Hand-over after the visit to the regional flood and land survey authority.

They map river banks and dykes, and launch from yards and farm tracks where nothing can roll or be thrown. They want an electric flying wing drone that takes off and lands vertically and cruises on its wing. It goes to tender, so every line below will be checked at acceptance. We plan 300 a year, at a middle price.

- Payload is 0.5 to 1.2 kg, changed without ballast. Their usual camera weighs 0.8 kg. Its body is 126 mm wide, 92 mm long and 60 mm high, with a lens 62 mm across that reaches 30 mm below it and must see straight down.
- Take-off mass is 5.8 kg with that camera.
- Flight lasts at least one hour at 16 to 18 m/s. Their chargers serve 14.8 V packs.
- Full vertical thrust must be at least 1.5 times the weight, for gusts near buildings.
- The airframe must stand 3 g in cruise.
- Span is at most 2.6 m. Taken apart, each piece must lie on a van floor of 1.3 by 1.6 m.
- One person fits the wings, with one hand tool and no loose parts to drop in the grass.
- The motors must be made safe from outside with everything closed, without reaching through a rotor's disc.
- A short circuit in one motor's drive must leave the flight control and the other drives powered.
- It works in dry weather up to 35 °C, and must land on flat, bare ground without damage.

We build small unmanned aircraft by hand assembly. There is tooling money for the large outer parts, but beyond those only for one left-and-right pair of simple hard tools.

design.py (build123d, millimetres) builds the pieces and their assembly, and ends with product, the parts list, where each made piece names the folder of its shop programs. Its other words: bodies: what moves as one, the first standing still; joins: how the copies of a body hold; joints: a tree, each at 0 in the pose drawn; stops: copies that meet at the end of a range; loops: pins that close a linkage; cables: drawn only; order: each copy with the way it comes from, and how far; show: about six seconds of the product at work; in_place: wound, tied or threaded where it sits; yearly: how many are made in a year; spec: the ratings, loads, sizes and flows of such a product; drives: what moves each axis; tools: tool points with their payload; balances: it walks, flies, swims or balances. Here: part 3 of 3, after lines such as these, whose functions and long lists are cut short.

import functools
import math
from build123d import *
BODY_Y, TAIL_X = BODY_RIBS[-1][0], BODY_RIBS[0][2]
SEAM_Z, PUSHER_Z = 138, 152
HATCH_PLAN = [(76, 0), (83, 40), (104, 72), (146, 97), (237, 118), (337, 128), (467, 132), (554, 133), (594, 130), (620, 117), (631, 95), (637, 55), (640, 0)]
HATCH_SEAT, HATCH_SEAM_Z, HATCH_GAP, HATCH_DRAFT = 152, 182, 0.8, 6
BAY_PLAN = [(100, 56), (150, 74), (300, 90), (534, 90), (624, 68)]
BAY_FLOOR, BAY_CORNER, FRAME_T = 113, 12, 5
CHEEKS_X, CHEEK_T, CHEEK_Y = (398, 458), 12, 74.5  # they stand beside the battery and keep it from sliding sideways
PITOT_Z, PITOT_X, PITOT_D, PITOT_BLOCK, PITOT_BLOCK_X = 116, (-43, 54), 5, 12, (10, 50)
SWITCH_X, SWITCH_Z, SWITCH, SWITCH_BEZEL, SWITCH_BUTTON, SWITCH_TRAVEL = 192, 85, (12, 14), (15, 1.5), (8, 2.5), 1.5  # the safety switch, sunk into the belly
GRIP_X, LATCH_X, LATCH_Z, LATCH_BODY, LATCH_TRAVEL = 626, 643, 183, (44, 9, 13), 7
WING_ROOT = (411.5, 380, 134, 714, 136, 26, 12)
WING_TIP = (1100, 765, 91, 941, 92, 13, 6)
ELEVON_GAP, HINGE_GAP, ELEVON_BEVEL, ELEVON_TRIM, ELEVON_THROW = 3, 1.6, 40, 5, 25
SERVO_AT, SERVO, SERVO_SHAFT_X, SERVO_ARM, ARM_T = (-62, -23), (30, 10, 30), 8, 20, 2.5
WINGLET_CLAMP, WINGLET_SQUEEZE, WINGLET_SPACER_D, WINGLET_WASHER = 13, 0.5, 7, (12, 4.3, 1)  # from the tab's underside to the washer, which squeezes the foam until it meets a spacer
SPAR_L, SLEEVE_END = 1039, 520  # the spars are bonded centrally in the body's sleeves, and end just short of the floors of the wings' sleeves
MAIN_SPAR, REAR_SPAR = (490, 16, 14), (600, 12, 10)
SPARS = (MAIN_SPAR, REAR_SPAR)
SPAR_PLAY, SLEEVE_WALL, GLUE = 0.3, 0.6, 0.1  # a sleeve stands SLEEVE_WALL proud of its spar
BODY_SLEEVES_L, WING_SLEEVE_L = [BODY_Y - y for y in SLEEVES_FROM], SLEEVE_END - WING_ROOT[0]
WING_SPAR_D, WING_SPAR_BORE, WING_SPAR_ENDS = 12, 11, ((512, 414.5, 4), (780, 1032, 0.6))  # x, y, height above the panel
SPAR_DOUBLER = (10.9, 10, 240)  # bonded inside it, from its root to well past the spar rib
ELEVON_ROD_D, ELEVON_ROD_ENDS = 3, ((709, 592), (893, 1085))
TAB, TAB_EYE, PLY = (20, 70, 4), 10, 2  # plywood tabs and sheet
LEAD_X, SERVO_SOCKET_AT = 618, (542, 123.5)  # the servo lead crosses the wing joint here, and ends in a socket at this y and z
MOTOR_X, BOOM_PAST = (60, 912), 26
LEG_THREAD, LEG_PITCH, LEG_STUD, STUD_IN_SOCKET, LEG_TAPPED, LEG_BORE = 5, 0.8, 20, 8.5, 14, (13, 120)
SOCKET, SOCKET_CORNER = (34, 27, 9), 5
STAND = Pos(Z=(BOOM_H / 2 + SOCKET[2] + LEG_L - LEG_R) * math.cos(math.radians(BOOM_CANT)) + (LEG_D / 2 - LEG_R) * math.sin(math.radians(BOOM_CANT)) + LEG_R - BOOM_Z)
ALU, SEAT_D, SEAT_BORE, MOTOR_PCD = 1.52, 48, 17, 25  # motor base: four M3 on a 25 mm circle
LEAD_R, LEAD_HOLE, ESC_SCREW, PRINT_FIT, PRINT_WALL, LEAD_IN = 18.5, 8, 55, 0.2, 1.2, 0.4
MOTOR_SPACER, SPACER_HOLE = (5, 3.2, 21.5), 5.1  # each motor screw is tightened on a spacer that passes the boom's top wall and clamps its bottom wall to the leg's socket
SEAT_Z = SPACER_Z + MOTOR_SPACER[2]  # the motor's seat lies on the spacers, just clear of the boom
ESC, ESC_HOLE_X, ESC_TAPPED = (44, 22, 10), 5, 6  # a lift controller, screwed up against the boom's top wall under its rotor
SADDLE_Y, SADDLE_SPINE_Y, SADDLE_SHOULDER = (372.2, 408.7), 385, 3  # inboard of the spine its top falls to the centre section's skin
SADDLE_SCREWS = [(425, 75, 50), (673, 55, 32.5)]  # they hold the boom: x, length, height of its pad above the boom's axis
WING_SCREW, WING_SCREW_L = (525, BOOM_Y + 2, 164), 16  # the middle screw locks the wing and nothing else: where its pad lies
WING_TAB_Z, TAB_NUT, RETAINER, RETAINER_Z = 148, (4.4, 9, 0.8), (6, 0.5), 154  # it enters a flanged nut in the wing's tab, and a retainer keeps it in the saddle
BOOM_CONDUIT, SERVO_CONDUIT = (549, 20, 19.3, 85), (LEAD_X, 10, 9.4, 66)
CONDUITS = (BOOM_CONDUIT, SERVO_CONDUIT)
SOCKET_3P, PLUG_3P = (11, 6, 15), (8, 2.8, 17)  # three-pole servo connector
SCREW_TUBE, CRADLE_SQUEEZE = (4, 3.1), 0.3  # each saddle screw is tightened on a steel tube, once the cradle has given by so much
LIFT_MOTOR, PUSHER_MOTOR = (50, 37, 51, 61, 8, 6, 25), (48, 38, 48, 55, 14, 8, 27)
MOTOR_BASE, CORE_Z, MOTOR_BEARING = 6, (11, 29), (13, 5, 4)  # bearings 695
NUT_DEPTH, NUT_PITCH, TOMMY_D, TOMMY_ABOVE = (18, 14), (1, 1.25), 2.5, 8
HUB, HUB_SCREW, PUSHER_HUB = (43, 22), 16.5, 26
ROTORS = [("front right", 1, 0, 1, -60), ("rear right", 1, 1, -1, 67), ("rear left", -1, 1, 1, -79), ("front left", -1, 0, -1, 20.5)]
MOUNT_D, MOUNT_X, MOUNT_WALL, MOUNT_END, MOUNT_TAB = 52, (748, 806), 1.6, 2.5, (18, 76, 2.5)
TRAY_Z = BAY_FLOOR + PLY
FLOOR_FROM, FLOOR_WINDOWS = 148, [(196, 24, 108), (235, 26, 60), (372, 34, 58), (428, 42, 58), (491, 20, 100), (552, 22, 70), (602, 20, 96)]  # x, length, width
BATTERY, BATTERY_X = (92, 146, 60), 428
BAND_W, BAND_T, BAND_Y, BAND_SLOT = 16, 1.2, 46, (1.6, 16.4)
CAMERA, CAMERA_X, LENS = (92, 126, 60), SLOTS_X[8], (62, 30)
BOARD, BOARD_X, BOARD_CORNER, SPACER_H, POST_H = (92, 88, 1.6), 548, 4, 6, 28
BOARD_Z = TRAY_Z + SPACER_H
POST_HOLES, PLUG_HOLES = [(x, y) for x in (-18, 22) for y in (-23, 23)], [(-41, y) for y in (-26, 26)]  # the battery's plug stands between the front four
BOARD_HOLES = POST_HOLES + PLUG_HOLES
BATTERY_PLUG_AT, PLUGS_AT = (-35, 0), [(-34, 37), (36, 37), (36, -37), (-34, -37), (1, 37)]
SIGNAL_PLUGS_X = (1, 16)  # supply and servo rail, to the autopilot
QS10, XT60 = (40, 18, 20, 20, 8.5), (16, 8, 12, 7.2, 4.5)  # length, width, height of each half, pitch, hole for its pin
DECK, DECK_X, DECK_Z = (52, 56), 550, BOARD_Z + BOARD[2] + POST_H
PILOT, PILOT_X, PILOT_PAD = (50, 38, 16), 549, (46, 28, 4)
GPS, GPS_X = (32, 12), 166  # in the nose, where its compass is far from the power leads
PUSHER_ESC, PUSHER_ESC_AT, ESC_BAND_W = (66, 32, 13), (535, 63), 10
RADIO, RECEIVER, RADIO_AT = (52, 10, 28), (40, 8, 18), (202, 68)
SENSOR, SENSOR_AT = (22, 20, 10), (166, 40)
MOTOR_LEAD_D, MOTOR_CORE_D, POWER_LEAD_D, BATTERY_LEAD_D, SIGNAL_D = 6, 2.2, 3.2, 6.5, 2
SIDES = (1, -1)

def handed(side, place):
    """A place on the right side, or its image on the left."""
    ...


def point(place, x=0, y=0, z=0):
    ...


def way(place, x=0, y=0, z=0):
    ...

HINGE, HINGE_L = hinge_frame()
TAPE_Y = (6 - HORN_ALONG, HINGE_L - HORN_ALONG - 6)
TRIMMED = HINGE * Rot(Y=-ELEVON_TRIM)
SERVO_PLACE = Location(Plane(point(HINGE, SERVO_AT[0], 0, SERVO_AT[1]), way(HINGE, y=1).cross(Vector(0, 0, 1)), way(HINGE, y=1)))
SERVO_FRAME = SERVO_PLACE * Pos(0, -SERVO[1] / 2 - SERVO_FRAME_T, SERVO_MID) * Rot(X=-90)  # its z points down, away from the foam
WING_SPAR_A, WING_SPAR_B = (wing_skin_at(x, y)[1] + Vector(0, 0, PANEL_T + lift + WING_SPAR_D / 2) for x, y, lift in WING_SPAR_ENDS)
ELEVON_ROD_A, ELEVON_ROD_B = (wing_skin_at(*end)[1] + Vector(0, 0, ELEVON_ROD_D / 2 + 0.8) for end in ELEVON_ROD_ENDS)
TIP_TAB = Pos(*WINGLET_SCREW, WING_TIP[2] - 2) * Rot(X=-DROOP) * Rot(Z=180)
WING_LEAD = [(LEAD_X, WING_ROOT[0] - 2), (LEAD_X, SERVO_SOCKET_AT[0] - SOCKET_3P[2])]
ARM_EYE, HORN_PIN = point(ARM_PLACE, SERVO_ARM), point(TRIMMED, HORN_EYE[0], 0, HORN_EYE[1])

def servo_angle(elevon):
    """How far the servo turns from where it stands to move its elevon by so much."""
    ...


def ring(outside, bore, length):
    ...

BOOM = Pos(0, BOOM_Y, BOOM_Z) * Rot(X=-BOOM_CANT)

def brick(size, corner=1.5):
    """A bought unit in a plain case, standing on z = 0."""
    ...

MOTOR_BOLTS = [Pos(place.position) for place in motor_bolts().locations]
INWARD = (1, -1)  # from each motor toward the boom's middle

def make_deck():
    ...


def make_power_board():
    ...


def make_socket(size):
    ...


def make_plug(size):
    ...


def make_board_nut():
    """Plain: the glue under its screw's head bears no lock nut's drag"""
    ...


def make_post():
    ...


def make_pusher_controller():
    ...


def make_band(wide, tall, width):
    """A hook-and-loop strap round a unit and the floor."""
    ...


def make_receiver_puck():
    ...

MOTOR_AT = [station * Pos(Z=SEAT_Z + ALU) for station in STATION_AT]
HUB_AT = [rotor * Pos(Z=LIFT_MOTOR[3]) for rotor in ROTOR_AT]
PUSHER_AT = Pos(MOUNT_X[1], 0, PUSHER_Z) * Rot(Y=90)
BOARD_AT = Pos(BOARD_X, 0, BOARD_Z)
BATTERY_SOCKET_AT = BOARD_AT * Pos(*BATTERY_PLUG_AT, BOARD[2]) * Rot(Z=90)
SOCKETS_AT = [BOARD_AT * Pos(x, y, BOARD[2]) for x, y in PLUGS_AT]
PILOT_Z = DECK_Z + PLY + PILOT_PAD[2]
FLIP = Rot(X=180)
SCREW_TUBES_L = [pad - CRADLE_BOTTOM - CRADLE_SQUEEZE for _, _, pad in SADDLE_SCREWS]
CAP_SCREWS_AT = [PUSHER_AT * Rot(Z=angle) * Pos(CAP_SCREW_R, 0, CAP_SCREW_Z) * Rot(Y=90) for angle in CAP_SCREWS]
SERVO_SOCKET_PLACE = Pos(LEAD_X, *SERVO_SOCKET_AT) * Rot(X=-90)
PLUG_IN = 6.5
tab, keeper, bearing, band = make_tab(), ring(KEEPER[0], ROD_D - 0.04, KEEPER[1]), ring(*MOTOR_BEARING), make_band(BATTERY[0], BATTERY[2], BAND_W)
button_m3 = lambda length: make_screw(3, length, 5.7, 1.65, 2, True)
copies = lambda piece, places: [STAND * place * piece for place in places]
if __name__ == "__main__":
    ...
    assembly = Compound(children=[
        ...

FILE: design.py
        *copies(band, [Pos(x, side * BAND_Y, TRAY_Z) for x in (BATTERY_X, CAMERA_X) for side in SIDES]),  # Strap
        STAND * BOARD_AT * make_power_board(),  # Power board-1
        *copies(button_m3(16), [Pos(BOARD_X + x, y, BAY_FLOOR) * FLIP for x, y in BOARD_HOLES]),  # Board screw
        *copies(ring(6, 3.2, SPACER_H), [Pos(BOARD_X + x, y, TRAY_Z) for x, y in BOARD_HOLES]),  # Board spacer
        *copies(make_post(), [BOARD_AT * Pos(x, y, BOARD[2]) for x, y in POST_HOLES]),  # Deck post
        *copies(make_board_nut(), [BOARD_AT * Pos(x, y, BOARD[2]) for x, y in PLUG_HOLES]),  # Board nut
        STAND * Pos(DECK_X, 0, DECK_Z) * make_deck(),  # Deck-1
        *copies(button_m3(8), [Pos(BOARD_X + x, y, DECK_Z + PLY) for x, y in POST_HOLES]),  # Deck screw
        STAND * BATTERY_SOCKET_AT * make_socket(QS10),  # Battery socket-1
        STAND * BATTERY_SOCKET_AT * Pos(Z=QS10[2]) * make_plug(QS10),  # Battery plug-1
        *copies(make_socket(XT60), SOCKETS_AT),  # Controller socket
        *copies(make_plug(XT60), [place * Pos(Z=XT60[2]) for place in SOCKETS_AT]),  # Controller plug
        STAND * Pos(*PUSHER_ESC_AT, TRAY_Z) * make_pusher_controller(),  # Pusher controller-1
        STAND * Pos(*PUSHER_ESC_AT, TRAY_Z) * Rot(Z=90) * make_band(*PUSHER_ESC[1:], ESC_BAND_W),  # Controller strap-1
        STAND * Pos(PILOT_X, 0, DECK_Z + PLY) * brick(PILOT_PAD),  # Damping pad-1
        STAND * Pos(PILOT_X, 0, PILOT_Z) * brick(PILOT, 3),  # Autopilot-1
        STAND * Pos(GPS_X, 0, TRAY_Z) * make_receiver_puck(),  # Satellite receiver-1
        STAND * Pos(*RADIO_AT, TRAY_Z) * brick(RADIO),  # Telemetry radio-1
        STAND * Pos(RADIO_AT[0], -RADIO_AT[1], TRAY_Z) * brick(RECEIVER),  # Control receiver-1
    ])


def cable(d, colour, corners, side=1):
    """A cable along straight runs, with each corner bent to a little over three diameters."""
    corners = [Vector(Vector(c).X, side * Vector(c).Y, Vector(c).Z) for c in corners]
    ways = [(b - a).normalized() for a, b in zip(corners, corners[1:])]
    marks = [(corners[0], ways[0])]
    for corner, before, after in zip(corners[1:], ways, ways[1:]):
        back = 3.2 * d * math.tan(math.radians(before.get_angle(after)) / 2)
        marks += [(corner - before * back, before), (corner + after * back, after)]
    marks.append((corners[-1], ways[-1]))
    marks = [m for m, last in zip(marks, [None, *marks]) if not last or (m[0] - last[0]).length > 0.3]
    return {"d": d, "finish": f"{colour} rubber", "through": [["frame", [round(v, 2) for v in point(STAND, *p)], [round(v, 3) for v in w]] for p, w in marks]}


PILOT_TOP, PILOT_SIDE, PILOT_MID = PILOT_Z + PILOT[2], PILOT[1] / 2, PILOT_Z + PILOT[2] / 2
PUSHER_ESC_TOP, LOOM_Z = TRAY_Z + PUSHER_ESC[2], PILOT_Z + PILOT[2] + 8
BATTERY_PLUG_TOP, BATTERY_TOP = point(BATTERY_SOCKET_AT, z=2 * QS10[2]), TRAY_Z + BATTERY[2]
SERVO_INLET = point(SERVO_PLACE, 5, 0, -SERVO[2] - 4)
OVER_LEDGE = HATCH_SEAT + 4
POLES = (("black", -1), ("red", 1))
SWITCH_CORES = (("black", -2), ("red", 0), ("white", 2))  # the lamp's return, the supply of lamp and contact, the contact's signal


def in_boom(end, r, y, z):
    """At r from a right-hand motor toward the boom's middle."""
    return point(BOOM, MOTOR_X[end] + INWARD[end] * r, y, z)


def motor_cores(end, side):
    """From a lift motor down through the boom's top, and into its controller."""
    down, controller = LEAD_R - 0.5, ESC_SCREW + ESC_HOLE_X - ESC[0] / 2
    return [cable(MOTOR_CORE_D, "black", [in_boom(end, down, y, SEAT_Z + ALU), in_boom(end, down, y, 4), in_boom(end, controller, y, 4)], side) for y in (-2.3, 0, 2.3)]


def boom_run(end, y, z, off, rise):
    """From a lift controller along the boom at y and z, up through its slot, and through the conduit, so far off its axis and above it."""
    start, x = ESC_SCREW + ESC_HOLE_X + ESC[0] / 2, BOOM_CONDUIT[0] - INWARD[end] * off
    turn = point(BOOM, x, y, z)
    return [in_boom(end, start, y, z + 9), in_boom(end, start + 10, y, z + 9), in_boom(end, start + 50, y, z), turn, (x, turn.Y, SEAM_Z + rise)], x


def into_plug(plug, pole, level):
    """Across at a level, and down into one pole of a controller's plug."""
    x, y = BOARD_X + plug[0] + pole * XT60[3] / 2, abs(plug[1])
    return [(x, y, level), (x, y, BOARD_Z + BOARD[2] + 2 * XT60[2])]


def lift_leads(end, side):
    """Minus, plus and signal of one lift controller."""
    leads = []
    for colour, pole in POLES:
        outer = pole * INWARD[end] < 0
        run, x = boom_run(end, -7.5, -2.5 if outer else -6, 6 if outer else 2.4, 0)
        level = 160 if outer else 164
        leads.append(cable(POWER_LEAD_D, colour, [*run, (x, 64, SEAM_Z), (x, 64, level), *into_plug(PLUGS_AT[end], pole, level)], side))
    run, x = boom_run(end, -4.2, -3, 4, 4)
    return [*leads, cable(SIGNAL_D, "white", [*run, (x, 74, SEAM_Z + 4), (x, 74, LOOM_Z), (x, 15, LOOM_Z), (x, 15, PILOT_TOP)], side)]


def pusher_leads():
    """Its feeds and signal lead leave the controller's top; the motor's lead goes round the board and down the air tunnel."""
    (x, y), front, back, z = PUSHER_ESC_AT, PUSHER_ESC_AT[0] - PUSHER_ESC[0] / 2, PUSHER_ESC_AT[0] + PUSHER_ESC[0] / 2, TRAY_Z + PUSHER_ESC[2] / 2
    feeds = [cable(POWER_LEAD_D, colour, [(front + 4, y + 3 * pole, PUSHER_ESC_TOP), (front + 4, y + 3 * pole, 172 + 2 * pole), *into_plug(PLUGS_AT[4], pole, 172 + 2 * pole)]) for colour, pole in POLES]
    signal = cable(SIGNAL_D, "white", [(front + 4, y - 12, PUSHER_ESC_TOP), (front + 4, y - 12, LOOM_Z), (x - 9, 4, LOOM_Z), (x - 9, 4, PILOT_TOP)])
    motor = cable(MOTOR_LEAD_D, "black", [(back, y - 5, z), (611, y - 5, z), (611, 0, z), (650, 0, z), (725, 0, PUSHER_Z - LEAD_R), (MOUNT_X[1], 0, PUSHER_Z - LEAD_R)])
    return [*feeds, signal, motor]


def loom(side, lane, corners, joins):
    """A lead from the nose, with supply, return and signal cores in one sheath: onto the hatch's ledge at x = joins, along it past camera and battery, and down into the autopilot."""
    y, z, x = BAY_PLAN[2][1] + 3 + 3.5 * lane, HATCH_SEAT + SIGNAL_D / 2 + 0.3, PILOT_X - 21 + 5 * lane
    return cable(SIGNAL_D, "black", [*corners, (joins, y, z), (x - 35, y, z), (x, y - 22, LOOM_Z), (x, 10, LOOM_Z), (x, 10, PILOT_TOP)], side)

# Rails
#   14.8 V, 4S 23 Ah pack: 65 A in hover, 127 A in the transition with full payload, 239 A with all five motors at their peak.
#     It passes 10 mm2 leads, a QS10 plug (the isolator: 180 A lasting, 400 A peak) and the board's shunts to the bus. Each of the
#     five XT60 sockets and each converter has its own fuse, so that a shorted controller leaves autopilot, servos and the other drives running.
#   5 V, 3 A, step-down converter on the power board: autopilot, and through it satellite receiver, radios, airspeed sensor and camera trigger.
#   6 V, 3 A, a second converter: the autopilot's servo rail.
# Each lift motor, 46 A peak: three cores with bullet plugs to its own potted 50 A sensorless controller, which lies on thermal paste against the boom
#   in the rotor's wash. Its 14 AWG feeds (60 A fuse) and signal lead run down the boom, in a braided sleeve where they pass its slot,
#   and through the conduit to their plugs in the bay. Unplugged there, they draw out with the boom, and are pushed in again the same way.
# Pusher motor, 55 A peak: the 60 A controller (60 A fuse) beside the board, in the air that passes the bay; its three-core lead ends in bullet plugs.
# Each servo: a three-core lead from the servo rail through its conduit to the socket in the saddle, and from the wing's plug to the socket beside the servo.
# Pack voltage and current reach the autopilot in its supply lead; two hoses, put on the pitot before it is bonded in, reach the airspeed sensor in the bay.
# There are no encoders or brakes. The safety switch under the nose is reached from ahead, outside the rotors' discs, with the hatch shut;
#   it cuts the signals of all five controllers, and so does the remote cut-off.
# Bullets, signal plugs, ties, the leads' spare length, and the cables' 0.3 kg are left out
cables = [
    *(cable(BATTERY_LEAD_D, colour, [(x, pole * QS10[3] / 2, z) for x, z in ((CHEEKS_X[1], BATTERY_TOP), (CHEEKS_X[1], BATTERY_TOP + 22), (BATTERY_PLUG_TOP.X, BATTERY_TOP + 22), (BATTERY_PLUG_TOP.X, BATTERY_PLUG_TOP.Z))]) for colour, pole in POLES),
    *(lead for _, side, end, _, _ in ROTORS for lead in (*motor_cores(end, side), *lift_leads(end, side))),
    *pusher_leads(),
    *(cable(SIGNAL_D + 0.4, "orange", [(PILOT_X + 18, 12, PILOT_TOP), (PILOT_X + 18, 12, LOOM_Z), (LEAD_X - 2, 45, LOOM_Z), (LEAD_X, 45, SEAM_Z), (LEAD_X, SADDLE_Y[1] - SOCKET_3P[2], SEAM_Z)], side) for side in SIDES),
    *(cable(SIGNAL_D + 0.4, "orange", [(LEAD_X, SADDLE_Y[1] - PLUG_IN + PLUG_3P[2], SEAM_Z), (LEAD_X, WING_ROOT[0] + 10, SEAM_Z - 3), (*WING_LEAD[1], SERVO_SOCKET_AT[1])], side) for side in SIDES),
    *(cable(SIGNAL_D + 0.4, "orange", [point(SERVO_SOCKET_PLACE, z=PLUG_3P[2] - PLUG_IN), SERVO_INLET], side) for side in SIDES),
    *(cable(SIGNAL_D + 1, "red", [(BOARD_X + x, -PLUGS_AT[4][1], BOARD_Z + BOARD[2]), (BOARD_X + x, -PLUGS_AT[4][1], PILOT_MID - 2), (BOARD_X + x, -PILOT_SIDE, PILOT_MID - 2)]) for x in SIGNAL_PLUGS_X),
    loom(1, 0, [(CAMERA_X, CAMERA[1] / 2, TRAY_Z + 48), (CAMERA_X, CAMERA[1] / 2 + 14, TRAY_Z + 48)], 325),
    loom(1, 1, [(RADIO_AT[0] + 18, RADIO_AT[1], TRAY_Z + RADIO[2]), (RADIO_AT[0] + 18, RADIO_AT[1], OVER_LEDGE)], 270),
    loom(-1, 0, [(RADIO_AT[0] + 14, RADIO_AT[1], TRAY_Z + RECEIVER[2]), (RADIO_AT[0] + 14, RADIO_AT[1], OVER_LEDGE)], 280),
    loom(-1, 1, [(GPS_X, GPS[0] / 2, TRAY_Z + 5), (GPS_X, 45, TRAY_Z + 5), (GPS_X + 4, 66, OVER_LEDGE)], 265),
    loom(1, 2, [(SENSOR_AT[0], SENSOR_AT[1] + 6, TRAY_Z + SENSOR[2]), (SENSOR_AT[0], SENSOR_AT[1] + 6, OVER_LEDGE + 4)], 255),
    *(cable(SIGNAL_D - 0.6, colour, [(SWITCH_X, y, SWITCH_Z + SWITCH[1]), (SWITCH_X, y, TRAY_Z + 5), (GPS_X + GPS[0] / 2, y, TRAY_Z + 5)]) for colour, y in SWITCH_CORES),
    *(cable(2.2, "clear", [(PITOT_X[1], y, PITOT_Z), (BAY_PLAN[0][0] + 8, y, PITOT_Z), (FLOOR_FROM - 8, SENSOR_AT[1] + 2 * y, TRAY_Z + 5), (SENSOR_AT[0] - SENSOR[0] / 2, SENSOR_AT[1] + 2 * y, TRAY_Z + 5)]) for y in (-1.2, 1.2)),
]


def named(piece, *numbers):
    return [f"{piece}-{n}" for n in numbers]


def put(names, toward=(0, 0, 1), travel=150, **more):
    return {"put": [names] if isinstance(names, str) else names, "from": list(toward), "travel": travel, **more}


def first(*names):
    return {"put": list(names)}


def mirrored(v, side):
    return Vector(v.X, side * v.Y, v.Z)


def propeller(k):
    return f"{'Anticlockwise' if ROTORS[k][3] > 0 else 'Clockwise'} propeller-{k // 2 + 1}"


def pod(k):
    return f"{('Nose', 'Tail')[ROTORS[k][2]]} pod-{k // 2 + 1}"


def lift_motor(k):
    return [f"Lift stator-{k + 1}", f"Lift winding-{k + 1}", *named("Lift bearing", 2 * k + 1, 2 * k + 2), f"Lift bell-{k + 1}"]


def wing_steps(n, side, hand):
    """One wing is built on the bench; its sleeves are bonded on two mandrels at the spars' pitch."""
    hinge, trimmed, tip, frame = (handed(side, place) for place in (HINGE, TRIMMED, TIP_TAB, SERVO_FRAME))
    inboard, along, below = (0, -side, 0), mirrored(way(HINGE, y=1), side), (0, 0, -1)
    swept = mirrored(Vector(WING_ROOT[1] - WING_TIP[1], WING_ROOT[0] - WING_TIP[0], WING_ROOT[2] - WING_TIP[2]).normalized(), side)
    rootward = mirrored((WING_SPAR_A - WING_SPAR_B).normalized(), side)
    elevon = [first(f"{hand} elevon-1"), put(f"Elevon stiffener-{n}", below, 30), put(f"Horn-{n}", way(trimmed, z=-1), 30), put(f"Horn plate-{n}", way(trimmed, z=1), 20), put(f"Horn screw-{n}", way(trimmed, z=1), 40)]
    return [
        {"group": f"{hand} elevon", "steps": elevon},
        {"group": f"{hand} spar", "steps": [first(f"Wing spar-{n}"), put(f"Spar doubler-{n}", rootward, SPAR_DOUBLER[2] + 10), put(f"Spar rib-{n}", rootward, 130)]},
        {"group": f"{hand} wing", "steps": [
            first(f"{hand} wing-1"), put([f"Main wing sleeve-{n}", f"Rear wing sleeve-{n}"], inboard, 130), put(f"@{hand} spar", below, 40), put([f"Servo frame-{n}", f"Wing socket-{n + 2}"], below, 40),
            put(f"{hand} fence-1", swept, 40), put([f"Tab-{n + 2}", f"Wing plug-{n}"], inboard, 70), put(f"Tab nut-{n}", below, 15), put(f"Tab-{n + 4}", way(tip, z=-1), 30), put(f"{hand} panel-1", below, 40),
            put(f"@{hand} elevon", way(hinge, x=1), 120), put(f"Hinge tape-{n}", way(hinge, z=1), 20),
            put([f"Servo case-{n}", f"Servo arm-{n}"], below, 50), put(named("Servo screw", *range(3 * n - 2, 3 * n + 1)), way(frame, z=1), 30), {"put": [f"Servo plug-{n}"], "path": [[0, side * (PLUG_IN + 1), 0], [0, 0, -30]]}, put(f"Pushrod-{n}", along, 15), put(named("Rod keeper", n, n + 2), -along, 8),
            put(f"{hand} winglet-1", (0, 0, 1), 40), put(f"Winglet spacer-{n}", way(tip, z=1), 20), put(f"Winglet washer-{n}", way(tip, z=1), 20), put(f"Winglet screw-{n}", way(tip, z=1), 40), put(f"Winglet nut-{n}", way(tip, z=-1), 20),
        ]},
    ]


def boom_steps(n, side, hand):
    """One boom is built on the bench, with its motors and legs."""
    up, steps = way(handed(side, BOOM), z=1), [first(f"{hand} boom-1")]
    for k in (k for k, rotor in enumerate(ROTORS) if rotor[1] == side):
        outward = (-INWARD[ROTORS[k][2]], 0, 0)
        steps += [put(f"Lift controller-{k + 1}", outward, 120), put(f"Controller screw-{k + 1}", up, 20), put(f"Motor block-{k + 1}", outward, 50), put(pod(k), outward, 20), put(named("Motor spacer", *range(4 * k + 1, 4 * k + 5)), up, 30)]
        steps += [put(f"Motor seat-{k + 1}", up, 30), put(lift_motor(k), up, 40), put(f"Leg socket-{k + 1}", -up, 20), put(named("Motor screw", *range(4 * k + 1, 4 * k + 5)), -up, 45), put(f"Leg stud-{k + 1}", -up, 20), put(f"Leg-{k + 1}", -up, 20)]
    return [{"group": f"{hand} boom", "steps": steps}]


def side_steps(n, side, hand):
    """The saddle slides onto the spars, and the boom is lifted into it and screwed up. The wing slides on last, with its screw drawn back."""
    out, up = (0, side, 0), way(handed(side, BOOM), z=1)
    saddle = [first(f"{hand} saddle-1"), put(f"Wing socket-{n}", out, 30), put(f"Saddle washer-{n + 4}", travel=20), put(f"Wing screw-{n}", travel=30), put(f"Screw retainer-{n}", (0, 0, -1), 40)]
    return [
        {"group": f"{hand} saddle", "steps": saddle}, put(f"@{hand} saddle", out, 170),
        *boom_steps(n, side, hand), put(f"@{hand} boom", -up, 140), put([f"Front cradle-{n}", f"Rear cradle-{n}"], -up, 40),
        put([f"{which} screw tube-{n}" for which in ("Front", "Rear")], up, 80), put(named("Saddle washer", n, n + 2), up, 20),
        put([f"{which} saddle screw-{n}" for which in ("Front", "Rear")], up, 90), put(named("Saddle washer", n + 6, n + 8), -up, 20), put(named("Lock nut", n, n + 2), -up, 20),
        *wing_steps(n, side, hand), put(f"@{hand} wing", out, 160, aside={f"{piece}-{n}": [0, 0, TAB[2] + 1] for piece in ("Wing screw", "Screw retainer")}),
    ]


def rotor_steps(k):
    up = way(HUB_AT[k], z=1)
    return [put(propeller(k), up, 50), put(f"Hub plate-{k + 1}", up, 40), put(named("Hub screw", 2 * k + 1, 2 * k + 2), up, 20), put(f"Lift washer-{k + 1}", up, 30), put(f"Lift nut-{k + 1}", up, 30)]


def elevon_joints(n, side, hand):
    name, hinge, axis = hand.lower(), handed(side, HINGE), way(handed(side, HINGE), y=1)
    throw = (ELEVON_TRIM - ELEVON_THROW, ELEVON_TRIM + ELEVON_THROW)
    return [
        {"name": f"{name} servo", "type": "hinge", "on": "frame", "moves": f"{name} servo arm", "at": mirrored(point(STAND * SERVO_PLACE), side), "axis": axis, "range": [round(servo_angle(a), 1) for a in throw]},
        {"name": f"{name} pushrod", "type": "hinge", "on": f"{name} servo arm", "moves": f"{name} pushrod", "at": mirrored(point(STAND, *ARM_EYE), side), "axis": axis},
        {"name": f"{name} elevon", "type": "hinge", "on": "frame", "moves": f"{name} elevon", "at": point(STAND * hinge, y=side * sum(TAPE_Y) / 2), "axis": axis, "range": list(throw), "flexes": f"Hinge tape-{n}"},
    ]


def made(folder, material, finish, **more):
    return {"folder": folder, "material": material, "finish": finish, **more}


def bought(name, grams, finish, material=None, **more):
    return {"bought": name, "grams": round(grams, 1), "finish": finish, **({"material": material} if material else {}), **more}


def carbon(outside, bore, length):
    return bought(f"roll-wrapped carbon tube {outside:g} x {bore:g} x {length:.0f}", math.pi / 4 * (outside**2 - bore**2) * length * 0.00155, "black plastic", "carbon fibre")


def thread(d, pitch, a, b, male=False):
    return {"male": male, "d": d, "pitch": pitch, "from": list(a), "to": list(b)}


def motor_pieces(kind, name, motor, pitch, grams):
    holes = [thread(3, 0.5, point(bolt), point(bolt, z=MOTOR_BASE)) for bolt in MOTOR_BOLTS]
    return {
        f"{kind} stator": bought(name, 0.38 * grams, BLACK_ALU, threads=holes),
        f"{kind} winding": bought(name, 0.2 * grams, "copper"),
        f"{kind} bearing": bought(name, 0.01 * grams, "steel"),
        f"{kind} bell": bought(name, 0.4 * grams, BLACK_ALU, threads=[thread(motor[5], pitch, (0, 0, motor[3] + motor[6]), (0, 0, motor[3]), True)]),
    }


HANDS = [(1, 1, "Right"), (2, -1, "Left")]
FOAM, PRINTED, BLACK_ALU = "#1c1e25 plastic", "#191a1e plastic", "#17171a anodised"
SERVO_NAME, LATCH_NAME = "wing servo 30 x 10 x 30, 6 V, 0.7 N m, metal gears 300:1, ball bearing, potentiometer, with three lugs and arm", "spring-loaded hatch latch 44 mm, slide bolt 3 mm"
SWITCH_NAME = "sealed push button switch 12 mm with lamp, 5 V, IP67"
CAMERA_GRAMS = 800
BODY_TUBES = [name for piece in ("Main body sleeve", "Rear body sleeve", "Boom conduit", "Servo conduit") for name in named(piece, 1, 2)]
spin = lambda turns: {f"{name} rotor": 360 * turns * turning for name, _, _, turning, _ in ROTORS}
deflect = lambda right, left: {"right servo": round(servo_angle(right), 1), "left servo": round(servo_angle(left), 1)}

product = {
    "name": "VTOL flying wing drone",
    "yearly": 300,
    "pieces": {
        **{name: made(name.lower().replace(" ", "_"), "foam", FOAM) for name in ("Lower shell", "Upper shell", "Hatch", "Right wing", "Left wing", "Right panel", "Left panel", "Right elevon", "Left elevon", "Right winglet", "Left winglet")},
        **{name: made(name.lower().replace(" ", "_"), "ASA", PRINTED) for name in ("Right saddle", "Left saddle", "Right fence", "Left fence", "Front cradle", "Rear cradle", "Motor block", "Nose pod", "Tail pod", "Pusher mount", "Servo frame", "Pitot holder", "Hatch grip", "Horn", "Horn plate")},
        **{name: made(name.lower().replace(" ", "_"), "plywood", "plywood") for name in ("Tab", "Spar rib", "Hatch tongue", "Bay floor", "Deck")},
        "Root rib": made("root_rib", "plywood", "#1c1e25 paint"),
        "Right boom": made("right_boom", "aluminium 6063-T6", BLACK_ALU),
        "Left boom": made("left_boom", "aluminium 6063-T6", BLACK_ALU),
        "Motor seat": made("motor_seat", "aluminium 5052-H32", BLACK_ALU),
        "Hub plate": made("hub_plate", "aluminium 5052-H32", BLACK_ALU),
        "Leg socket": made("leg_socket", "aluminium 6061-T6", BLACK_ALU, threads=[thread(LEG_THREAD, LEG_PITCH, (0, 0, -SOCKET[2]), (0, 0, 0))]),
        "Leg": made("leg", "PA6", "white plastic", threads=[thread(LEG_THREAD, LEG_PITCH, (0, 0, 0), (0, 0, -LEG_TAPPED))]),
        "Pusher cap": made("pusher_cap", "aluminium 6061-T6", BLACK_ALU),
        "Lift nut": made("lift_nut", "aluminium 6061-T6", BLACK_ALU),
        "Pusher nut": made("pusher_nut", "aluminium 6061-T6", BLACK_ALU),
        "Pushrod": made("pushrod", "spring steel", "zinc steel"),
        "Pull strap": made("pull_strap", "fabric", "#1f8bf0 plastic", flexible=True),
        "Power board": made("power_board", "FR4", "green"),
        **motor_pieces("Lift", "brushless outrunner motor 4018, 620 rpm/V, 14.8 V, 46 A peak", LIFT_MOTOR, NUT_PITCH[0], 155),
        **motor_pieces("Pusher", "brushless outrunner motor 3818, 580 rpm/V, 14.8 V 55 A", PUSHER_MOTOR, NUT_PITCH[1], 170),
        **{f"{hand} propeller": bought(f"carbon propeller 15.5 x 5.5 inch, {hand.lower()}", 25, "#3a3b42 plastic", "carbon fibre", threads=[thread(3, 0.5, (x, 0, LIFT_MOTOR[4]), (x, 0, 0)) for x in (HUB_SCREW, -HUB_SCREW)]) for hand in ("Anticlockwise", "Clockwise")},
        "Pusher propeller": bought("glass-filled nylon propeller 15 x 10 inch", 42, "#c4c4c0 plastic", "PA6-GF30"),
        "Servo case": bought(SERVO_NAME, 24, "black plastic"),
        "Servo arm": bought(SERVO_NAME, 3, "white plastic"),
        "Latch body": bought(LATCH_NAME, 4, "black plastic"),
        "Latch bolt": bought(LATCH_NAME, 2, "blackened steel"),
        "Safety switch": bought(SWITCH_NAME, 3, "black plastic"),
        "Safety button": bought(SWITCH_NAME, 0.5, "red plastic"),
        "Main spar": carbon(*MAIN_SPAR[1:], SPAR_L),
        "Rear spar": carbon(*REAR_SPAR[1:], SPAR_L),
        **{f"{kind} {where} sleeve": carbon(spar[1] + 2 * SLEEVE_WALL, spar[1] + play, length) for kind, spar, body in zip(("Main", "Rear"), SPARS, BODY_SLEEVES_L) for where, length, play in (("body", body, 2 * GLUE), ("wing", WING_SLEEVE_L, SPAR_PLAY))},
        **{f"{kind} conduit": bought(f"spiral-wound paper tube {d} x {bore} x {BODY_Y - y}", math.pi / 4 * (d**2 - bore**2) * (BODY_Y - y) * 0.0008, "#b08d5a plastic", "card") for kind, (_, d, bore, y) in zip(("Boom", "Servo"), CONDUITS)},
        "Wing spar": carbon(WING_SPAR_D, WING_SPAR_BORE, (WING_SPAR_B - WING_SPAR_A).length),
        "Spar doubler": carbon(*SPAR_DOUBLER),
        "Elevon stiffener": carbon(ELEVON_ROD_D, ELEVON_ROD_D - 1, (ELEVON_ROD_B - ELEVON_ROD_A).length),
        "Hinge tape": bought("glass-reinforced hinge tape 19 mm", 3, FOAM, "PET", flexible=True),
        "Rod keeper": bought("toothed push-on clip for 2 mm rod", 0.2, "zinc steel", "spring steel"),
        "Strap": bought("hook-and-loop strap 16 x 350", 4, "black plastic", "fabric", flexible=True),
        "Controller strap": bought("hook-and-loop strap 10 x 130", 1, "black plastic", "fabric", flexible=True),
        "Battery": bought("lithium polymer battery 4S 14.8 V 23 Ah, with protection and thermistor", 1700, "#30466e plastic"),
        "Camera": bought("mapping camera 61 MP with 35 mm lens, own cell", CAMERA_GRAMS, "black plastic"),
        "Autopilot": bought("autopilot 5 V 2 W with inertial unit, barometer and servo rail", 38, "#d8d8d8 plastic"),
        "Damping pad": bought("self-adhesive damping pad 46 x 28 x 4", 1, "grey rubber", "foam"),
        "Satellite receiver": bought("GNSS receiver with compass and input for a safety switch, 5 V 0.3 W", 16, "black plastic"),
        "Telemetry radio": bought("telemetry radio 868 MHz 5 V 1 W with antenna", 24, "#b8862c plastic"),
        "Control receiver": bought("radio control receiver 2.4 GHz 5 V 0.5 W", 10, "black plastic"),
        "Airspeed sensor": bought("differential pressure sensor 5 V, I2C", 4, "green plastic"),
        "Pitot tube": bought("pitot-static tube 5 x 97", 4, BLACK_ALU, "aluminium 6061-T6"),
        "Lift controller": bought("slim brushless speed controller 14.8 V 50 A, potted, IP55, with heat plate and bullet sockets", 18, "#b02a22 anodised", threads=[thread(3, 0.5, (0, 0, 0), (0, 0, -ESC_TAPPED))]),
        "Pusher controller": bought("brushless speed controller 14.8 V 60 A, with bullet sockets", 48, "#b02a22 plastic"),
        "Battery socket": bought("QS10 board socket, 400 A peak, 180 A lasting", 26, "black plastic"),
        "Battery plug": bought("QS10-S anti-spark plug, 400 A peak, 180 A lasting", 28, "black plastic"),
        "Controller socket": bought("XT60 board socket 60 A", 3.5, "yellow plastic"),
        "Controller plug": bought("XT60 plug 60 A", 3.5, "yellow plastic"),
        "Wing socket": bought("three-pole servo socket 3 A", 1, "black plastic"),
        "Wing plug": bought("three-pole servo plug 3 A", 0.6, "black plastic"),
        "Servo plug": bought("three-pole servo plug 3 A", 0.6, "black plastic"),
        "Winglet spacer": bought(f"nylon spacer {WINGLET_SPACER_D} x 4.3 x {WINGLET_CLAMP - TAB[2]}", 0.3, "black plastic", "PA6"),
        **{f"{which} screw tube": bought(f"hard-drawn stainless tube {SCREW_TUBE[0]} x {SCREW_TUBE[1]} x {length:.1f}", 0.04 * length, "stainless steel", "stainless steel 304") for which, length in zip(("Front", "Rear"), SCREW_TUBES_L)},
        "Motor spacer": bought(f"aluminium spacer {MOTOR_SPACER[0]} x {MOTOR_SPACER[1]} x {MOTOR_SPACER[2]}", 0.7, "aluminium", "aluminium 6061-T6"),
        "Tab nut": bought("flanged insert nut M3 for 4 mm plywood", 0.6, "zinc steel", "mild steel S235", threads=[thread(3, 0.5, (0, 0, TAB[2]), (0, 0, -TAB_NUT[2]))]),
        "Screw retainer": bought("push-on retaining clip for M3 screw", 0.1, "zinc steel", "spring steel"),
        "Winglet washer": bought("large washer ISO 7093 M4, 12 x 4.3 x 1", 0.8, "blackened steel", "stainless steel 304"),
        "Lift washer": bought("serrated lock washer DIN 6798 A 6.4", 0.4, "zinc steel", "spring steel"),
        "Pusher washer": bought("serrated lock washer DIN 6798 A 8.4", 0.8, "zinc steel", "spring steel"),
        "Board spacer": bought(f"nylon spacer 6 x 3.2 x {SPACER_H}", 0.1, "white plastic", "PA6"),
        "Deck post": bought("nylon hexagon spacer M3 x 28, tapped through", 0.7, "black plastic", "PA6", threads=[thread(3, 0.5, (0, 0, 0), (0, 0, POST_H))]),
        **{name: {"bought": size, "finish": "stainless steel"} for name, size in {
            "Front saddle screw": f"ISO4762 M3x{SADDLE_SCREWS[0][1]}", "Wing screw": f"ISO4762 M3x{WING_SCREW_L}", "Rear saddle screw": f"ISO4762 M3x{SADDLE_SCREWS[1][1]}", "Lock nut": "ISO10511 M3", "Saddle washer": "ISO7089 M3",
            "Winglet screw": "ISO7380 M4x20", "Servo screw": "TAPPING 2.2x6.5", "Horn screw": "TAPPING 2.9x22", "Controller screw": "ISO7380 M3x5", "Motor screw": "ISO4762 M3x30",
            "Winglet nut": "ISO10511 M4", "Leg stud": f"ISO4026 M{LEG_THREAD}x{LEG_STUD}", "Cap screw": "TAPPING 2.9x9.5",
            "Hub screw": "ISO7380 M3x8", "Pusher screw": "ISO4762 M3x8", "Board screw": "ISO7380 M3x16", "Board nut": "ISO4032 M3", "Deck screw": "ISO7380 M3x8"}.items()},
    },
    "bodies": {
        "frame": ["Lower shell-1"],
        **{f"{name} rotor": [f"Lift bell-{k + 1}", propeller(k), f"Hub plate-{k + 1}", f"Lift washer-{k + 1}", f"Lift nut-{k + 1}", *named("Hub screw", 2 * k + 1, 2 * k + 2)] for k, (name, *_) in enumerate(ROTORS)},
        "pusher": ["Pusher bell-1", "Pusher propeller-1", "Pusher washer-1", "Pusher nut-1"],
        **{f"{hand.lower()} servo arm": [f"Servo arm-{n}"] for n, _, hand in HANDS},
        **{f"{hand.lower()} pushrod": [f"Pushrod-{n}", *named("Rod keeper", n, n + 2)] for n, _, hand in HANDS},
        **{f"{hand.lower()} elevon": [f"{hand} elevon-1", f"Elevon stiffener-{n}", f"Horn-{n}", f"Horn plate-{n}", f"Horn screw-{n}"] for n, _, hand in HANDS},
        "latch": ["Latch bolt-1"],
        "safety button": ["Safety button-1"],
    },
    "joins": [
        *([name, "Lower shell-1", "glue"] for name in ("Upper shell-1", "Bay floor-1", "Pitot holder-1", "Safety switch-1", "Pusher mount-1", *BODY_TUBES, *named("Tab", 1, 2), *named("Root rib", 1, 2))),
        *([name, "Upper shell-1", "glue"] for name in ("Latch body-1", "Pusher mount-1", *BODY_TUBES, *named("Root rib", 1, 2))),
        *([f"{kind} spar-1", f"{kind} body sleeve-{n}", "glue"] for kind in ("Main", "Rear") for n in (1, 2)),
        *([name, "Hatch-1", "glue"] for name in ("Hatch tongue-1", "Hatch grip-1", "Pull strap-1")),
        *([name, f"{hand} wing-1", "glue"] for n, _, hand in HANDS for name in (f"{hand} panel-1", f"{hand} fence-1", f"Main wing sleeve-{n}", f"Rear wing sleeve-{n}", f"Wing spar-{n}", f"Spar rib-{n}", f"Tab-{n + 2}", f"Tab-{n + 4}", f"Wing socket-{n + 2}", f"Servo frame-{n}", f"{hand} winglet-1")),
        *([name, f"Spar rib-{n}", "glue"] for n in (1, 2) for name in (f"Main wing sleeve-{n}", f"Rear wing sleeve-{n}", f"Wing spar-{n}")),
        *([name, f"{hand} fence-1", "glue"] for n, _, hand in HANDS for name in (f"Wing plug-{n}", f"Wing spar-{n}")),
        *([name, f"{hand} elevon-1", "glue"] for n, _, hand in HANDS for name in (f"Elevon stiffener-{n}", f"Horn-{n}", f"Horn plate-{n}")),
        *([f"Tab-{n + 4}", f"{hand} winglet-1", "glue"] for n, _, hand in HANDS),
        *([f"Tab nut-{n}", f"Tab-{n + 2}", "glue"] for n in (1, 2)),
        *([f"Spar doubler-{n}", f"Wing spar-{n}", "glue"] for n in (1, 2)),
        *([f"Wing socket-{n}", f"{hand} saddle-1", "glue"] for n, _, hand in HANDS),
        *([pod(k), f"Motor block-{k + 1}", "glue"] for k in range(4)),
        *([f"Board screw-{n}", "Bay floor-1", "glue"] for n in range(1, 7)),  # they stay as studs when the board comes out
        ["Pitot tube-1", "Pitot holder-1", "glue"],
        *([name, "Power board-1", "solder"] for name in ("Battery socket-1", *named("Controller socket", 1, 2, 3, 4, 5))),
        *([f"Rod keeper-{n + k}", f"Pushrod-{n}", "clamp"] for n in (1, 2) for k in (0, 2)),
        *([f"Screw retainer-{n}", f"Wing screw-{n}", "clamp"] for n in (1, 2)),
        *([f"Hinge tape-{n}", f"{hand} {piece}-1", "glue"] for n, _, hand in HANDS for piece in ("wing", "elevon")),
        *([name, "Bay floor-1", "glue"] for name in ("Airspeed sensor-1", "Satellite receiver-1", "Telemetry radio-1", "Control receiver-1")),
        ["Damping pad-1", "Deck-1", "glue"], ["Autopilot-1", "Damping pad-1", "glue"],
        ["Battery plug-1", "Battery socket-1", "press"], *([f"Controller plug-{n}", f"Controller socket-{n}", "press"] for n in range(1, 6)),
        *([f"Servo plug-{n}", f"Wing socket-{n + 2}", "press"] for n in (1, 2)),
        *([f"Strap-{n}", "Battery-1" if n < 3 else "Camera-1", "tie"] for n in range(1, 5)), ["Controller strap-1", "Pusher controller-1", "tie"],
        # Board nut, thread lock of low strength; it is tightened to 0.15 N m
    ],
    "joints": [
        *({"name": f"{name} rotor", "type": "hinge", "on": "frame", "moves": f"{name} rotor", "at": point(STAND * motor, z=20), "axis": way(motor, z=1)} for (name, *_), motor in zip(ROTORS, MOTOR_AT)),
        {"name": "pusher", "type": "hinge", "on": "frame", "moves": "pusher", "at": point(STAND * PUSHER_AT, z=20), "axis": [1, 0, 0]},  # its blade clears the ground by 15 mm at any angle
        *(joint for hand in HANDS for joint in elevon_joints(*hand)),
        {"name": "latch", "type": "slide", "on": "frame", "moves": "latch", "at": list(point(STAND, LATCH_X + 10, 0, LATCH_Z)), "axis": [1, 0, 0], "range": [0, LATCH_TRAVEL]},
        {"name": "safety button", "type": "slide", "on": "frame", "moves": "safety button", "at": list(point(STAND, SWITCH_X, 0, SWITCH_Z)), "axis": [0, 0, 1], "range": [0, SWITCH_TRAVEL]},
    ],
    "stops": [{"joint": "latch", "at": at, "between": ["Latch bolt-1", "Latch body-1"]} for at in (0, LATCH_TRAVEL)],
    "loops": [{"between": [f"{hand.lower()} pushrod", f"{hand.lower()} elevon"], "at": mirrored(point(STAND, *HORN_PIN), side), "axis": way(handed(side, HINGE), y=1)} for _, side, hand in HANDS],
    "drives": [
        *({"joint": f"{name} rotor", "by": [f"Lift stator-{k + 1}", f"Lift bell-{k + 1}"], "rated": 0.35, "peak": 0.7, "speed": 42000} for k, (name, *_) in enumerate(ROTORS)),
        {"joint": "pusher", "by": ["Pusher stator-1", "Pusher bell-1"], "rated": 0.5, "peak": 0.8, "speed": 45000},
        *({"joint": f"{hand.lower()} servo", "by": [f"Servo case-{n}", f"Servo arm-{n}"], "rated": 0.35, "peak": 0.6, "speed": 430} for n, _, hand in HANDS),
    ],
    "tools": [{"on": "Bay floor-1", "at": list(point(STAND, CAMERA_X, 0, TRAY_Z)), "payload_kg": 1.2}],
    "balances": True,
    "cables": cables,
    "order": [
        first("Lower shell-1"),
        {"group": "floor", "steps": [first("Bay floor-1"), put(named("Board screw", *range(1, 7)), (0, 0, -1), 30)]}, put("@floor"),
        # The body's sleeves are bonded to the spars and into the shell in a jig that centres the spars and also spaces tabs and root ribs, so that the foam's scatter goes into the glue
        *({"group": f"{kind} spar", "steps": [first(f"{kind} spar-1"), *(put(f"{kind} body sleeve-{n}", (0, side, 0), 470) for n, side, _ in HANDS)]} for kind in ("Main", "Rear")),
        put("@Main spar", travel=70), put("@Rear spar", travel=70),
        put([*named("Boom conduit", 1, 2), *named("Servo conduit", 1, 2), *named("Tab", 1, 2), "Pusher mount-1"], travel=70),
        put("Pitot holder-1", (-1, 0, 0), 60), put("Pitot tube-1", (-1, 0, 0), 70), put("Upper shell-1"),
        put("Root rib-1", (0, 1, 0), 170), put("Root rib-2", (0, -1, 0), 170), put(["Safety switch-1", "Safety button-1"], (0, 0, -1), 30),
        # The electrics of the body go in, and come out again, through the hatch
        {"group": "board", "steps": [first("Power board-1"), put(["Battery socket-1", *named("Controller socket", 1, 2, 3, 4, 5)], travel=20)]},
        put(named("Board spacer", *range(1, 7))), put("@board"), put(named("Board nut", 1, 2)), put(named("Deck post", 1, 2, 3, 4)),
        put(["Pusher controller-1", "Airspeed sensor-1", "Telemetry radio-1", "Control receiver-1", "Satellite receiver-1"]), {"put": ["Controller strap-1"], "in_place": "threaded"}, put(named("Controller plug", 1, 2, 3, 4, 5)),
        put("Deck-1"), put("Damping pad-1"), put("Autopilot-1"), put(named("Deck screw", 1, 2, 3, 4)),
        {"group": "pusher drive", "steps": [first("Pusher cap-1"), put(["Pusher stator-1", "Pusher winding-1", *named("Pusher bearing", 1, 2), "Pusher bell-1"], (1, 0, 0), 30), put(named("Pusher screw", 1, 2, 3, 4), (-1, 0, 0), 50)]},
        put("@pusher drive", (1, 0, 0), 40), *(put(f"Cap screw-{n}", way(place, z=1), 20) for n, place in enumerate(CAP_SCREWS_AT, 1)),
        *(step for hand in HANDS for step in side_steps(*hand)),
        *(step for k in range(4) for step in rotor_steps(k)),
        put("Pusher propeller-1", (1, 0, 0), 50), put("Pusher washer-1", (1, 0, 0), 30), put("Pusher nut-1", (1, 0, 0), 30),
        put(["Camera-1", "Battery-1"]), {"put": named("Strap", 1, 2, 3, 4), "in_place": "threaded"}, put("Battery plug-1"),
        {"group": "hatch", "steps": [first("Hatch-1"), put("Hatch tongue-1", (0, 0, -1), 20), put("Hatch grip-1", travel=40), put("Pull strap-1", (1, 0, 0), 20)]},
        put("@hatch", (0.5, 0, 1), 120, turn={"at": list(point(STAND, HATCH_PLAN[0][0] - 2, 0, 205)), "axis": [0, -1, 0], "angle": 15}),
        {"put": ["Latch body-1", "Latch bolt-1"], "path": [[LATCH_TRAVEL - GLUE, 0, 0], [0, 0, 40]]},
    ],
    "show": [
        {"move": deflect(-20, -20), "seconds": 0.5}, {"move": deflect(28, 28), "seconds": 0.6}, {"move": deflect(0, 0), "seconds": 0.4},
        {"move": spin(5), "seconds": 2, "steady": True},
        {"move": {**spin(8), "pusher": -1440, **deflect(-18, 24)}, "seconds": 1.3, "steady": True},
        {"move": {"pusher": -2880, **deflect(24, -18)}, "seconds": 1, "steady": True},
        {"move": {"pusher": -3600, **deflect(0, 0)}, "seconds": 0.5, "steady": True},
    ],
    "spec": {
        "grams": 5000 + CAMERA_GRAMS, "size": [None, 2350, None], "volts": 14.8,
        "loads": [  # full thrust of each motor; the lift of each outer wing, and the battery's and payload's weight, at 3 g
            *({"on": f"Lift stator-{k + 1}", "newtons": 33, "way": [0, 0, 1]} for k in range(4)), {"on": "Pusher stator-1", "newtons": 40, "way": [-1, 0, 0]},
            *({"on": f"Wing spar-{n}", "newtons": 50, "way": [0, 0, 1], "at": mirrored(point(STAND, *((WING_SPAR_A + WING_SPAR_B) / 2)), side)} for n, side, _ in HANDS),
            {"on": "Battery-1", "newtons": 50, "way": [0, 0, -1]}, {"on": "Camera-1", "newtons": 35, "way": [0, 0, -1]},
        ],
    },
}
